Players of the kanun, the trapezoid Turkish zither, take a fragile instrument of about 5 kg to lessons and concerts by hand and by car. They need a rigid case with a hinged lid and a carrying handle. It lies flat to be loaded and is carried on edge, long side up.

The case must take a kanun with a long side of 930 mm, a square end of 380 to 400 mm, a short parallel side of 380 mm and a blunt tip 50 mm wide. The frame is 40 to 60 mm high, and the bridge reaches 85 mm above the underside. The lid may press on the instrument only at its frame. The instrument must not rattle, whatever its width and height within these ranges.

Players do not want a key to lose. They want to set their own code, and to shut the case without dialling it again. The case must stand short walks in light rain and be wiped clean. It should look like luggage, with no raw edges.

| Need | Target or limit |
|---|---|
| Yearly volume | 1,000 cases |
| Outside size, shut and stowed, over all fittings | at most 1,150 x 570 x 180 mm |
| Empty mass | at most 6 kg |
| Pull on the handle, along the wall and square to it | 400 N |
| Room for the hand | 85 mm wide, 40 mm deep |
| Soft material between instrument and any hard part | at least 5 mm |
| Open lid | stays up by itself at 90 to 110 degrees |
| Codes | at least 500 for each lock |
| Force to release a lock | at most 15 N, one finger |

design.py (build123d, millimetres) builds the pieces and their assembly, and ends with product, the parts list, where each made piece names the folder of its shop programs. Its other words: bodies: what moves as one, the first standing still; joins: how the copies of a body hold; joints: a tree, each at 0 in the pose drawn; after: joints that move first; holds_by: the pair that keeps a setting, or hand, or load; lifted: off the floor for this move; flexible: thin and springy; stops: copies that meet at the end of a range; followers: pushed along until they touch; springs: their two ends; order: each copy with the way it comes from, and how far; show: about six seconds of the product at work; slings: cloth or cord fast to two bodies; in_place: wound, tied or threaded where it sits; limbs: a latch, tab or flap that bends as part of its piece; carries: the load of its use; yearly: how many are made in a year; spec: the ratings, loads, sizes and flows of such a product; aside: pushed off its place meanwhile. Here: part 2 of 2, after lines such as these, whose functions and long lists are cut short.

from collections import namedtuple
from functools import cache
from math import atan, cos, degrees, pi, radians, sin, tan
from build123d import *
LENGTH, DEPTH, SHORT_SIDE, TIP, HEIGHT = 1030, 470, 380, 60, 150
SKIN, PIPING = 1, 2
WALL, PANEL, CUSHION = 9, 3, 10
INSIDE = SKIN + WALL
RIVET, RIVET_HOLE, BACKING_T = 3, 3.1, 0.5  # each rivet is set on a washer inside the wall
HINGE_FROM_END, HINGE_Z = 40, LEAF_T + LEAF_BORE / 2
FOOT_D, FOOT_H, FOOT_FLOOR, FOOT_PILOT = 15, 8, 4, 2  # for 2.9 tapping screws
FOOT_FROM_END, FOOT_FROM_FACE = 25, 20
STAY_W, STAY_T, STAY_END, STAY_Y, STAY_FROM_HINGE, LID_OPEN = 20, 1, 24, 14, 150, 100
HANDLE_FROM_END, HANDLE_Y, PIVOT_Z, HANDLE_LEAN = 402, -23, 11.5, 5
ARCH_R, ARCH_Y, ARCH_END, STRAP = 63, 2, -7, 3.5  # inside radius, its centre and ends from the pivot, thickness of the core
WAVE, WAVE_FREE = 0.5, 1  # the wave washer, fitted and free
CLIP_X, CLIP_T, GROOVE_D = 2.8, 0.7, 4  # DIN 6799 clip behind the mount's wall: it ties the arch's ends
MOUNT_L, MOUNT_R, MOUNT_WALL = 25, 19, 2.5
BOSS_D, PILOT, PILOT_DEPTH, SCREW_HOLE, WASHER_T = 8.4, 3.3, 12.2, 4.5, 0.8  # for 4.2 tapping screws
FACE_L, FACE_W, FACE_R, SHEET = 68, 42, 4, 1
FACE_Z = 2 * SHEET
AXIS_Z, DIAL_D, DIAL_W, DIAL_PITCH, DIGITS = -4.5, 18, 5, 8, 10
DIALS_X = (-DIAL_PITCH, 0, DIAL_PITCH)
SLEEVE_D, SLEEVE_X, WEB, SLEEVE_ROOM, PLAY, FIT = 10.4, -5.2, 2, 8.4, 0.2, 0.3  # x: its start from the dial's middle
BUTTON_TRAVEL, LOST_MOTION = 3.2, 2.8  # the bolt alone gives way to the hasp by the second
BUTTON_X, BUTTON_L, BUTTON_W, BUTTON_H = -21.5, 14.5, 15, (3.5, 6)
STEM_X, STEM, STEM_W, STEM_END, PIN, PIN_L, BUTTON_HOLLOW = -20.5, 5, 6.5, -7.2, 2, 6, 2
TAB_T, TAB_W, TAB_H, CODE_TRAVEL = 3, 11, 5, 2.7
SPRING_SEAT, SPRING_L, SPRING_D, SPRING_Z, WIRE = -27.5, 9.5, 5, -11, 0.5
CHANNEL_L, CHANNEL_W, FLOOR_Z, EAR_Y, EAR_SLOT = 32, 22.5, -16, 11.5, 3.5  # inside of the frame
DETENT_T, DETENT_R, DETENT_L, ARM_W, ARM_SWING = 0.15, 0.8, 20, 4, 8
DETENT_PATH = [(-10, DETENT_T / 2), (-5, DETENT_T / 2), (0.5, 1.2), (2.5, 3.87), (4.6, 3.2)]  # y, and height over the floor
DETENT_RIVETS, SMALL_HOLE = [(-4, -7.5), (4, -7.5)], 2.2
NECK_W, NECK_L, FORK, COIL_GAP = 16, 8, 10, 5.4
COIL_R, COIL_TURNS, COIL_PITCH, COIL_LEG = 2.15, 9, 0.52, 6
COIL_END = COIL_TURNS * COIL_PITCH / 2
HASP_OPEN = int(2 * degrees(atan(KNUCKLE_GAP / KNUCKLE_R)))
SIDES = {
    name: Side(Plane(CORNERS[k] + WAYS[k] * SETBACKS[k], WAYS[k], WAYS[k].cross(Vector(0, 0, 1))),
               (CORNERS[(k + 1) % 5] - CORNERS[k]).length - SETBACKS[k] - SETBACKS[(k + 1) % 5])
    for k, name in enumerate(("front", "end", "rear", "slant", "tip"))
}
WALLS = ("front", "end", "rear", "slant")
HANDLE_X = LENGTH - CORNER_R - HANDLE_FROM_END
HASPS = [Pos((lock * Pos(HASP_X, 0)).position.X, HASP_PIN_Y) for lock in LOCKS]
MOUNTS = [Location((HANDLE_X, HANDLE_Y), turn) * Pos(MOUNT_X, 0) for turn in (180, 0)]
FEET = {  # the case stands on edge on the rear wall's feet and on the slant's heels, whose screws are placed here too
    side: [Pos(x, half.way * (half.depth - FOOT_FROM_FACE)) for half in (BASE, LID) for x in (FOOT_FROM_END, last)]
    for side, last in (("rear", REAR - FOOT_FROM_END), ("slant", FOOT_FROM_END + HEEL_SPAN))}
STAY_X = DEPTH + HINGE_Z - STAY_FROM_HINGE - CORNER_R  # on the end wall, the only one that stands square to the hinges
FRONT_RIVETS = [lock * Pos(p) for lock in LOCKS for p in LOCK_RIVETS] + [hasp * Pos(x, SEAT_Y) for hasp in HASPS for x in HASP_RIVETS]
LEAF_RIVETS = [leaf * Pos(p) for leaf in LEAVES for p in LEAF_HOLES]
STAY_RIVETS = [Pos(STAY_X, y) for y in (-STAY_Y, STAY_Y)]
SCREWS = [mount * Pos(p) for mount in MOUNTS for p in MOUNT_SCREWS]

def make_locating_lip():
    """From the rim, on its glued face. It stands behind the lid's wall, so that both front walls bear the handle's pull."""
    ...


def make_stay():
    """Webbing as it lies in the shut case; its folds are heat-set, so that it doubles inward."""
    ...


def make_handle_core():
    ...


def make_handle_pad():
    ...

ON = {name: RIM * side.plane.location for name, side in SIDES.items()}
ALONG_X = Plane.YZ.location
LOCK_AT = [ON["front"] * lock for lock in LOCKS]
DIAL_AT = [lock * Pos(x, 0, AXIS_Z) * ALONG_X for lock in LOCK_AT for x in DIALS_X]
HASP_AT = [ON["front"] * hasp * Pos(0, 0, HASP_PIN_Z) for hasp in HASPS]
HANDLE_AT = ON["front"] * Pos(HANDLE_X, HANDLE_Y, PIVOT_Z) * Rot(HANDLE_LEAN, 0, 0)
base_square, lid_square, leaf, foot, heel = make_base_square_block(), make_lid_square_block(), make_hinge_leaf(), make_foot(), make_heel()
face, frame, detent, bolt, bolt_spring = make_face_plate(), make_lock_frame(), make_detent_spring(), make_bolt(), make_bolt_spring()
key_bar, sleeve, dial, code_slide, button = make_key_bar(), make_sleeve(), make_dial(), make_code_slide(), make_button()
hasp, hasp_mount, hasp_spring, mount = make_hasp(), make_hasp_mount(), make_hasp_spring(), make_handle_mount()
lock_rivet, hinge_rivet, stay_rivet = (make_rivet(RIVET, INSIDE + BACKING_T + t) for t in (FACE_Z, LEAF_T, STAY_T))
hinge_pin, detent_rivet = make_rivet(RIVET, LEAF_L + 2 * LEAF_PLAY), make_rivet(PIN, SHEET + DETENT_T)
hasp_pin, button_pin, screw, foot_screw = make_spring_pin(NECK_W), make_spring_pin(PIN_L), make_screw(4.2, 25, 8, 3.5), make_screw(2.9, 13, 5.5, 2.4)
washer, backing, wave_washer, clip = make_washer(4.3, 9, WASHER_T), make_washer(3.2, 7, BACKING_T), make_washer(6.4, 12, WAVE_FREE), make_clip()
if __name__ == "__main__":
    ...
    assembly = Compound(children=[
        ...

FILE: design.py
        *[ON["rear"] * at * Pos(0, 0, -INSIDE - BACKING_T) * backing for at in LEAF_RIVETS],  # Hinge washer
        *[ON["rear"] * at * Pos(0, 0, SKIN) * foot for at in FEET["rear"]],  # Foot
        *[Pos(0, 0, z) * heel for z in (FOOT_FROM_FACE, HEIGHT - FOOT_FROM_FACE)],  # Heel
        *[ON[side] * at * Pos(0, 0, SKIN + FOOT_FLOOR) * foot_screw for side in FEET for at in FEET[side]],  # Foot screw
        ON["end"] * Pos(STAY_X, 0, -INSIDE) * make_stay(),  # Stay-1

        *[ON["end"] * at * stay_rivet for at in STAY_RIVETS],  # Stay rivet
        *[ON["end"] * at * Pos(0, 0, -INSIDE - STAY_T - BACKING_T) * backing for at in STAY_RIVETS],  # Stay washer
        ON["front"] * Pos(HANDLE_X, 0, -INSIDE) * make_locating_lip(),  # Locating lip-1
        HANDLE_AT * make_handle_core(),  # Handle core-1
        HANDLE_AT * make_handle_pad(),  # Handle pad-1
        *[ON["front"] * at * mount for at in MOUNTS],  # Handle mount
        *[ON["front"] * at * Pos(-(WAVE + WAVE_FREE) / 2, 0, PIVOT_Z) * ALONG_X * wave_washer for at in MOUNTS],  # Wave washer
        *[ON["front"] * at * Pos(CLIP_X, 0, PIVOT_Z) * ALONG_X * Rot(0, 0, 90) * clip for at in MOUNTS],  # Handle clip
        *[ON["front"] * at * Pos(0, 0, -INSIDE - PANEL - WASHER_T) * washer for at in SCREWS],  # Washer
        *[ON["front"] * at * Pos(0, 0, -INSIDE - PANEL - WASHER_T) * Rot(180, 0, 0) * screw for at in SCREWS],  # Handle screw
        *[at * face for at in LOCK_AT],  # Face plate
        *[at * frame for at in LOCK_AT],  # Lock frame
        *[at * Pos(0, 0, FLOOR_Z) * detent for at in LOCK_AT],  # Detent spring
        *[at * Pos(x, y, FLOOR_Z + DETENT_T) * detent_rivet for at in LOCK_AT for x, y in DETENT_RIVETS],  # Detent rivet
        *[at * Pos(0, 0, AXIS_Z) * Rot(90, 0, 0) * bolt for at in LOCK_AT],  # Bolt
        *[at * Pos(0, 0, AXIS_Z) * Rot(90, 0, 0) * key_bar for at in LOCK_AT],  # Key bar
        *[at * Pos(SPRING_SEAT, 0, SPRING_Z) * ALONG_X * bolt_spring for at in LOCK_AT],  # Bolt spring
        *[at * Pos(0, 0, SLEEVE_X) * sleeve for at in DIAL_AT],  # Sleeve
        *[at * dial for at in DIAL_AT],  # Dial
        *[at * code_slide for at in LOCK_AT],  # Code slide
        *[at * Pos(BUTTON_X, 0, FACE_Z) * button for at in LOCK_AT],  # Button
        *[at * Pos(STEM_X, PIN_L / 2, AXIS_Z) * Rot(90, 0, 0) * button_pin for at in LOCK_AT],  # Button pin
        *[at * hasp for at in HASP_AT],  # Hasp
        *[ON["front"] * at * hasp_mount for at in HASPS],  # Hasp mount
        *[at * hasp_spring for at in HASP_AT],  # Hasp spring
        *[at * Pos(-NECK_W / 2, 0) * ALONG_X * hasp_pin for at in HASP_AT],  # Hasp pin
        *[ON["front"] * at * Pos(0, 0, FACE_Z) * lock_rivet for at in FRONT_RIVETS],  # Lock rivet
        *[ON["front"] * at * Pos(0, 0, -INSIDE - BACKING_T) * backing for at in FRONT_RIVETS],  # Lock washer
    ])


def point(place, x=0, y=0, z=0):
    return list((place * Pos(x, y, z)).position)


def copies(name, *numbers):
    return [f"{name}-{n}" for n in numbers]


def put(names, way, travel=60):
    return {"put": [names] if isinstance(names, str) else names, "from": list(way), "travel": travel}


def made(material, finish, *names, **words):
    return {name: {"folder": name.lower().replace(" ", "_").replace("-", "_"), "material": material, "finish": finish, **words} for name in names}


def both(*names):
    return [f"{half} {name}" for half in ("Base", "Lid") for name in names]


UP, DOWN, FRONT, BACK, LEFT, RIGHT = (0, 0, 1), (0, 0, -1), (0, -1, 0), (0, 1, 0), (-1, 0, 0), (1, 0, 0)
OUT = {name: tuple(side.plane.z_dir) for name, side in SIDES.items()}

product = {
    "name": "Hard case for a kanun",
    "yearly": 1000,
    "pieces": {
        **made("plywood", "plywood", "Panel", *both(*[f"{side} wall" for side in WALLS])),  # poplar, about 450 kg/m3, as is the lip
        **made("plywood", "black paint", "Locating lip"),
        **made("beech", "beech", *both("tip block", "square block", "blunt block")),
        **made("foam", "dark grey foam", "Flat pad", "Front pad", "Rear pad", "Hold-down", *both("cushion", "wall pad")),
        **made("leather", "#1d1d1b plastic", *both("cover", "band")),  # grained vinyl leatherette, the band's cut edges painted black
        **made("felt", "#5a1420 felt", *both("lining")),
        **made("fabric", "black fabric", "Stay"),  # polyester webbing
        **made("PA6-GF30", "black plastic", "Handle core", "Handle mount"),
        **made("foam", "black rubber", "Handle pad"),  # self-skinning polyurethane
        **made("PP", "black plastic", "Heel"),  # cut from 15 mm sheet
        **made("steel DC01", "nickel", "Face plate", "Hinge leaf"),
        **made("steel DC01", "zinc steel", "Lock frame", "Key bar"),
        **made("zinc", "nickel", "Bolt", "Dial", "Button", "Hasp", "Hasp mount"),
        **made("PA6-GF30", "black plastic", "Sleeve"),
        **made("acetal (POM)", "#c8281e plastic", "Code slide"),
        **made("stainless spring steel 301", "stainless steel", "Hasp spring", flexible=True),
        **made("spring steel", "blackened steel", "Detent spring", flexible=True),
        **made("stainless steel 304", "stainless steel", "Bolt spring"),
        **{name: {"bought": "PVC welt, 2 mm bead with a 6 mm tail, by the metre", "material": "PVC", "finish": "black plastic", "grams": 20} for name in both("piping")},
        # Rivets are named by their grip; their blanks are 1.5 d longer
        "Lock rivet": {"bought": "RIVET 3x12.5", "finish": "nickel"},
        "Hinge rivet": {"bought": "RIVET 3x12", "finish": "nickel"},
        "Stay rivet": {"bought": "RIVET 3x11.5", "finish": "blackened steel"},
        **{f"{name} washer": {"bought": "ISO7089 M3"} for name in ("Lock", "Hinge", "Stay")},
        "Foot screw": {"bought": "TAPPING 2.9x13"},
        "Detent rivet": {"bought": "RIVET 2x1.15"},
        "Hinge pin": {"bought": "RIVET 3x50.6", "finish": "nickel"},  # a headed pin, its other end spun over
        "Hasp pin": {"bought": "coiled spring pin ISO 8750 2 x 16", "material": "stainless spring steel 301", "grams": 0.3},
        "Button pin": {"bought": "coiled spring pin ISO 8750 2 x 6", "material": "stainless spring steel 301", "grams": 0.1},
        "Handle screw": {"bought": "TAPPING 4.2x25"},
        "Handle clip": {"bought": "DIN6799 4"},
        "Washer": {"bought": "ISO7089 M4"},
        # The wave washer is drawn flat, as high as it is when free
        "Wave washer": {"bought": "wave washer 6.4 x 12 x 0.3, 1 free, 35 N at 0.5", "material": "spring steel", "finish": "blackened steel", "grams": 0.2, "flexible": True},
        "Foot": {"bought": "case foot 15 x 8", "material": "PP", "finish": "black plastic", "grams": 1.2},
    },
    "bodies": {
        "base": [],
        "lid": [*[f"Lid {name}-1" for name in (*[f"{side} wall" for side in WALLS], "tip block", "square block", "blunt block", "cushion", "cover", "piping", "band", "wall pad", "lining")],
                "Lid square block-2", "Panel-2", "Flat pad-2", *copies("Hold-down", 1, 2), *copies("Hinge leaf", 3, 4), "Stay rivet-2", "Stay washer-2",
                *copies("Hinge rivet", *range(7, 13)), *copies("Hinge washer", *range(7, 13)), *copies("Lock rivet", *range(9, 13)), *copies("Lock washer", *range(9, 13)),
                *copies("Foot", 3, 4), "Heel-2", *copies("Foot screw", 3, 4, 7, 8), *copies("Hasp mount", 1, 2), *copies("Hasp pin", 1, 2), *copies("Hasp spring", 1, 2)],
        "handle": ["Handle core-1", "Handle pad-1", *copies("Handle clip", 1, 2)],
    },
    "joins": [["Handle pad-1", "Handle core-1", "overmould"], ["Locating lip-1", "Base front wall-1", "glue"],
              *[[name, "Lid lining-1", "glue"] for name in copies("Hold-down", 1, 2)], ["Rear pad-1", "Base lining-1", "glue"],
              ["Front pad-1", "Base wall pad-1", "glue"], ["Front pad-1", "Base lining-1", "glue"],
              # Each stay rivet is upset over its washer, and so clamps the webbing to the wall
              *[[f"Stay rivet-{n}", f"{wall}-1", "stake"] for n, wall in enumerate(both("end wall"), 1)]],

    "joints": [
        {"name": "lid", "type": "hinge", "on": "base", "moves": "lid", "at": point(ON["rear"], z=HINGE_Z), "axis": LEFT, "range": [0, LID_OPEN],
         "after": {"left hasp": HASP_OPEN, "right hasp": HASP_OPEN}, "holds_by": "hand"},  # fully open, it leans on the stay by its weight
        {"name": "handle", "type": "hinge", "on": "base", "moves": "handle", "at": point(HANDLE_AT), "axis": RIGHT, "range": [0, 180 - 2 * HANDLE_LEAN],
         "lifted": True, "holds_by": ["Wave washer-1", "Handle core-1"]},
    ],
    "slings": [["Stay-1", "base", "lid"]],
    "stops": [], "followers": [], "limbs": [], "springs": [], "order": [],
    "show": [
        {"move": {"left dial 1": 360, "left dial 3": -360, "right dial 2": 360}, "seconds": 1.2},
        {"move": {"left button": BUTTON_TRAVEL, "right button": BUTTON_TRAVEL}, "seconds": 0.5},
        {"move": {"left hasp": HASP_OPEN, "right hasp": HASP_OPEN}, "seconds": 0.5},
        {"move": {"left button": 0, "right button": 0, "handle": 90 - HANDLE_LEAN}, "seconds": 0.8},
        {"move": {"lid": LID_OPEN}, "seconds": 3},
    ],
    "carries": [{"on": ["Base lining-1"], "newtons": 50}],
    "spec": {
        "size": [LENGTH, None, HEIGHT], "grams": 6700,
        # 400 N on the handle: along the arch as it lies folded, and square to the wall through its mounts as it is carried
        "loads": [{"on": "Handle core-1", "newtons": 400, "way": UP, "at": point(HANDLE_AT, y=ARCH_Y + ARCH_R)},
                  *[{"on": f"Handle mount-{n}", "newtons": 200, "way": FRONT, "at": point(ON["front"] * at, MOUNT_WALL / 2, 0, PIVOT_Z)} for n, at in enumerate(MOUNTS, 1)]],
        "work": [{"drive": "left button", "by": "finger", "out": "left button", "travel": BUTTON_TRAVEL}],
    },
}

# The two locks and their hasps, drawn with the code set: at any other digit a web blocks both the button and the code slide
for n, (hand, inward, outward) in enumerate((("left", RIGHT, LEFT), ("right", LEFT, RIGHT)), 1):
    lock_at, hasp_at, wheels = LOCK_AT[n - 1], HASP_AT[n - 1], range(3 * n - 2, 3 * n + 1)
    product["bodies"] |= {f"{hand} button": [f"Button-{n}", f"Button pin-{n}", f"Key bar-{n}"], f"{hand} bolt": [f"Bolt-{n}"], f"{hand} code": [f"Code slide-{n}"], f"{hand} hasp": [f"Hasp-{n}"]}
    product["joins"] += [[f"Button pin-{n}", f"Button-{n}", "press"], [f"Hasp pin-{n}", f"Hasp mount-{n}", "press"]]
    product["joints"] += [
        {"name": f"{hand} button", "type": "slide", "on": "base", "moves": f"{hand} button", "at": point(lock_at, z=AXIS_Z), "axis": outward, "range": [0, BUTTON_TRAVEL]},
        {"name": f"{hand} bolt", "type": "slide", "on": f"{hand} button", "moves": f"{hand} bolt", "at": point(lock_at, z=AXIS_Z), "axis": outward, "range": [0, LOST_MOTION]},
        {"name": f"{hand} hasp", "type": "hinge", "on": "lid", "moves": f"{hand} hasp", "at": point(hasp_at), "axis": LEFT, "range": [0, HASP_OPEN],
         "after": {f"{hand} button": BUTTON_TRAVEL}, "holds_by": [f"Bolt-{n}", f"Hasp-{n}"]},
        {"name": f"{hand} code", "type": "slide", "on": "base", "moves": f"{hand} code", "at": point(lock_at, z=AXIS_Z), "axis": inward, "range": [0, CODE_TRAVEL],
         "after": {f"{hand} hasp": HASP_OPEN}},
    ]
    product["stops"] += [
        *[{"joint": f"{hand} button", "at": at, "between": [f"Button-{n}", f"Face plate-{n}"]} for at in (0, BUTTON_TRAVEL)],
        *[{"joint": f"{hand} bolt", "at": at, "between": [f"Bolt-{n}", f"Button pin-{n}"]} for at in (0, LOST_MOTION)],
        *[{"joint": f"{hand} code", "at": at, "between": [f"Code slide-{n}", f"Face plate-{n}"]} for at in (0, CODE_TRAVEL)],
        {"joint": f"{hand} hasp", "at": HASP_OPEN, "between": [f"Hasp-{n}", f"Hasp mount-{n}"]},
    ]
    product["springs"] += [
        {"copy": f"Bolt spring-{n}", "from": [f"{hand} code", point(lock_at, SPRING_SEAT, 0, SPRING_Z)], "to": [f"{hand} bolt", point(lock_at, SPRING_SEAT + SPRING_L, 0, SPRING_Z)]},
        {"copy": f"Hasp spring-{n}", "from": ["lid", point(hasp_at, COIL_END, COIL_LEG, -COIL_R)],
         "to": [f"{hand} hasp", point(hasp_at, -COIL_END, -COIL_LEG, -COIL_R)]},
    ]
    for k, w in enumerate(wheels, 1):
        wheel, cam, arm, at = f"{hand} dial {k}", f"{hand} sleeve {k}", f"{hand} detent {k}", point(DIAL_AT[w - 1])
        x, root = DIALS_X[k - 1], DETENT_PATH[1][0]
        product["bodies"] |= {wheel: [f"Dial-{w}"], cam: [f"Sleeve-{w}"]}
        product["joints"] += [
            {"name": wheel, "type": "hinge", "on": "base", "moves": wheel, "at": at, "axis": inward, "holds_by": [f"Detent spring-{n}", f"Dial-{w}"]},
            {"name": cam, "type": "slide", "on": wheel, "moves": cam, "at": at, "axis": inward, "range": [0, CODE_TRAVEL]},
        ]
        product["limbs"].append({"name": arm, "of": f"Detent spring-{n}", "box": [[x - DIAL_W / 2, root, -SHEET], [x + DIAL_W / 2, DIAL_D / 2, DIAL_D / 2]],
                                 "at": point(lock_at, x, root, FLOOR_Z), "axis": outward, "range": [0, ARM_SWING]})
        product["followers"] += [
            # No spring acts on a sleeve itself: the sprung code slide pushes the three out with one wall and back with the other
            {"joint": cam, "between": [f"Sleeve-{w}", f"Sleeve-{w - 1}" if k > 1 else f"Code slide-{n}"], "toward": -1},
            {"joint": arm, "between": [arm, f"Dial-{w}"], "toward": -1},
        ]
    product["order"] += [
        # The bolt's shank and ramp, the sleeves and the dials' notches are greased as they go in
        {"group": f"{hand} works", "steps": [{"put": [f"Bolt-{n}"]}, put(f"Key bar-{n}", DOWN if n == 1 else UP), put(f"Bolt spring-{n}", outward),
                                             *[put(f"{name}-{w}", inward) for w in wheels for name in ("Dial", "Sleeve")]]},
        {"group": f"{hand} lock", "steps": [
            {"put": [f"Lock frame-{n}"]}, put(f"Detent spring-{n}", FRONT), put(copies("Detent rivet", 2 * n - 1, 2 * n), FRONT),
            {"put": [f"@{hand} works"], "path": [[5.5 * outward[0], 0, 0], [0, -40, 0]]},
            put(f"Code slide-{n}", FRONT), put(f"Face plate-{n}", FRONT), put(f"Button-{n}", FRONT), put(f"Button pin-{n}", UP)]},
        # Hasps and hinges are pinned at the bench, and go on the case as units
        {"group": f"{hand} hasp unit", "steps": [{"put": [f"Hasp mount-{n}"]}, put(f"Hasp spring-{n}", BACK), put(f"Hasp-{n}", FRONT), put(f"Hasp pin-{n}", RIGHT, 30)]},
        {"group": f"hinge {n}", "steps": [{"put": [f"Hinge leaf-{n}"]}, put(f"Hinge leaf-{n + 2}", UP), put(f"Hinge pin-{n}", LEFT)]},
    ]

product["order"].append({"group": "handle", "steps": [
    {"put": ["Handle core-1"]}, {"put": ["Handle pad-1"], "in_place": "poured"},
    put("Wave washer-1", LEFT), put("Wave washer-2", RIGHT), put("Handle mount-1", LEFT), put("Handle mount-2", RIGHT), put(copies("Handle clip", 1, 2), BACK)]})

# Base and lid: each is glued up and covered, and its feet are screwed on
for n, (name, inner, outer) in enumerate((("Base", UP, DOWN), ("Lid", DOWN, UP)), 1):
    walls, pair = [f"{name} {side} wall-1" for side in WALLS], (2 * n - 1, 2 * n)
    blocks = [f"{name} {block}" for block in ("tip block-1", "square block-1", "square block-2", "blunt block-1")]
    layers = [f"{name} band-1", f"{name} cover-1", f"{name} cushion-1", f"Panel-{n}", f"Flat pad-{n}", f"{name} lining-1", f"{name} wall pad-1"]
    product["joins"] += [[f"{name} piping-1", f"{name} cover-1", "sew"], *[[a, b, "glue"] for a, b in (
        *zip(walls, blocks), *zip(walls, blocks[1:] + blocks[:1]), *zip(layers, layers[1:]),
        *[(board, other) for board in walls for other in (f"Panel-{n}", f"{name} band-1", f"{name} wall pad-1")])]]
    product["order"] += [
        {"group": f"{name.lower()} cap", "steps": [{"put": [f"{name} cover-1"]}, put(f"{name} piping-1", inner)]},
        {"group": name.lower(), "steps": [
            {"put": [f"Panel-{n}"]}, put(blocks, inner, 100), *[put(board, OUT[side]) for board, side in zip(walls, WALLS)],
            # Band and wall pad are laid on as strips
            put(f"{name} band-1", inner, 100), put(f"{name} cushion-1", outer), put(f"@{name.lower()} cap", outer), put(f"Flat pad-{n}", inner, 100),
            put(copies("Foot", *pair), OUT["rear"]), put(f"Heel-{n}", OUT["slant"]),
            *[put(copies("Foot screw", *[4 * k + p for p in pair]), OUT[side]) for k, side in enumerate(FEET)]]}]

# The base gets its fittings, and is lined when its last rivet is set. The lid is set on, and the hasps are snapped in.
product["order"] += [
    {"put": ["@base"]}, put("@left lock", FRONT), put("@right lock", FRONT), put(copies("Lock washer", *range(1, 9)), BACK), put(copies("Lock rivet", *range(1, 9)), FRONT),
    put("@handle", FRONT), put("Locating lip-1", BACK), put(copies("Washer", 1, 2, 3, 4), BACK), put(copies("Handle screw", 1, 2, 3, 4), BACK),
    put("@hinge 1", BACK), put("@hinge 2", BACK), put(copies("Hinge washer", *range(1, 7)), FRONT), put(copies("Hinge rivet", *range(1, 7)), BACK),
    put("Stay-1", UP), put("Stay washer-1", LEFT), put("Stay rivet-1", RIGHT),
    put("Base wall pad-1", UP, 100), put("Front pad-1", UP, 100), put("Base lining-1", UP, 100), put("Rear pad-1", UP, 100), put("@lid", UP, 100),
    *[put(f"@{hand} hasp unit", FRONT) | {"aside": {f"Bolt-{n}": [way * LOST_MOTION, 0, 0]}} for n, hand, way in ((1, "left", -1), (2, "right", 1))],
]

SO_FAR = [name for group in product["order"] for step in group.get("steps", [group]) for name in step["put"] if name[0] != "@"]
OPENED = {"aside": {name: [0, 0, -2 * HEIGHT] for name in SO_FAR if name not in product["bodies"]["lid"] + copies("Hasp", 1, 2)}}
product["order"] += [step | OPENED for step in (
    put(copies("Hinge washer", *range(7, 13)), FRONT), put(copies("Hinge rivet", *range(7, 13)), BACK),
    put(copies("Lock washer", *range(9, 13)), BACK), put(copies("Lock rivet", *range(9, 13)), FRONT), put("Stay washer-2", LEFT), put("Stay rivet-2", RIGHT),
    put("Lid wall pad-1", DOWN, 100), put("Lid lining-1", DOWN, 100), put(copies("Hold-down", 1, 2), DOWN, 100))]
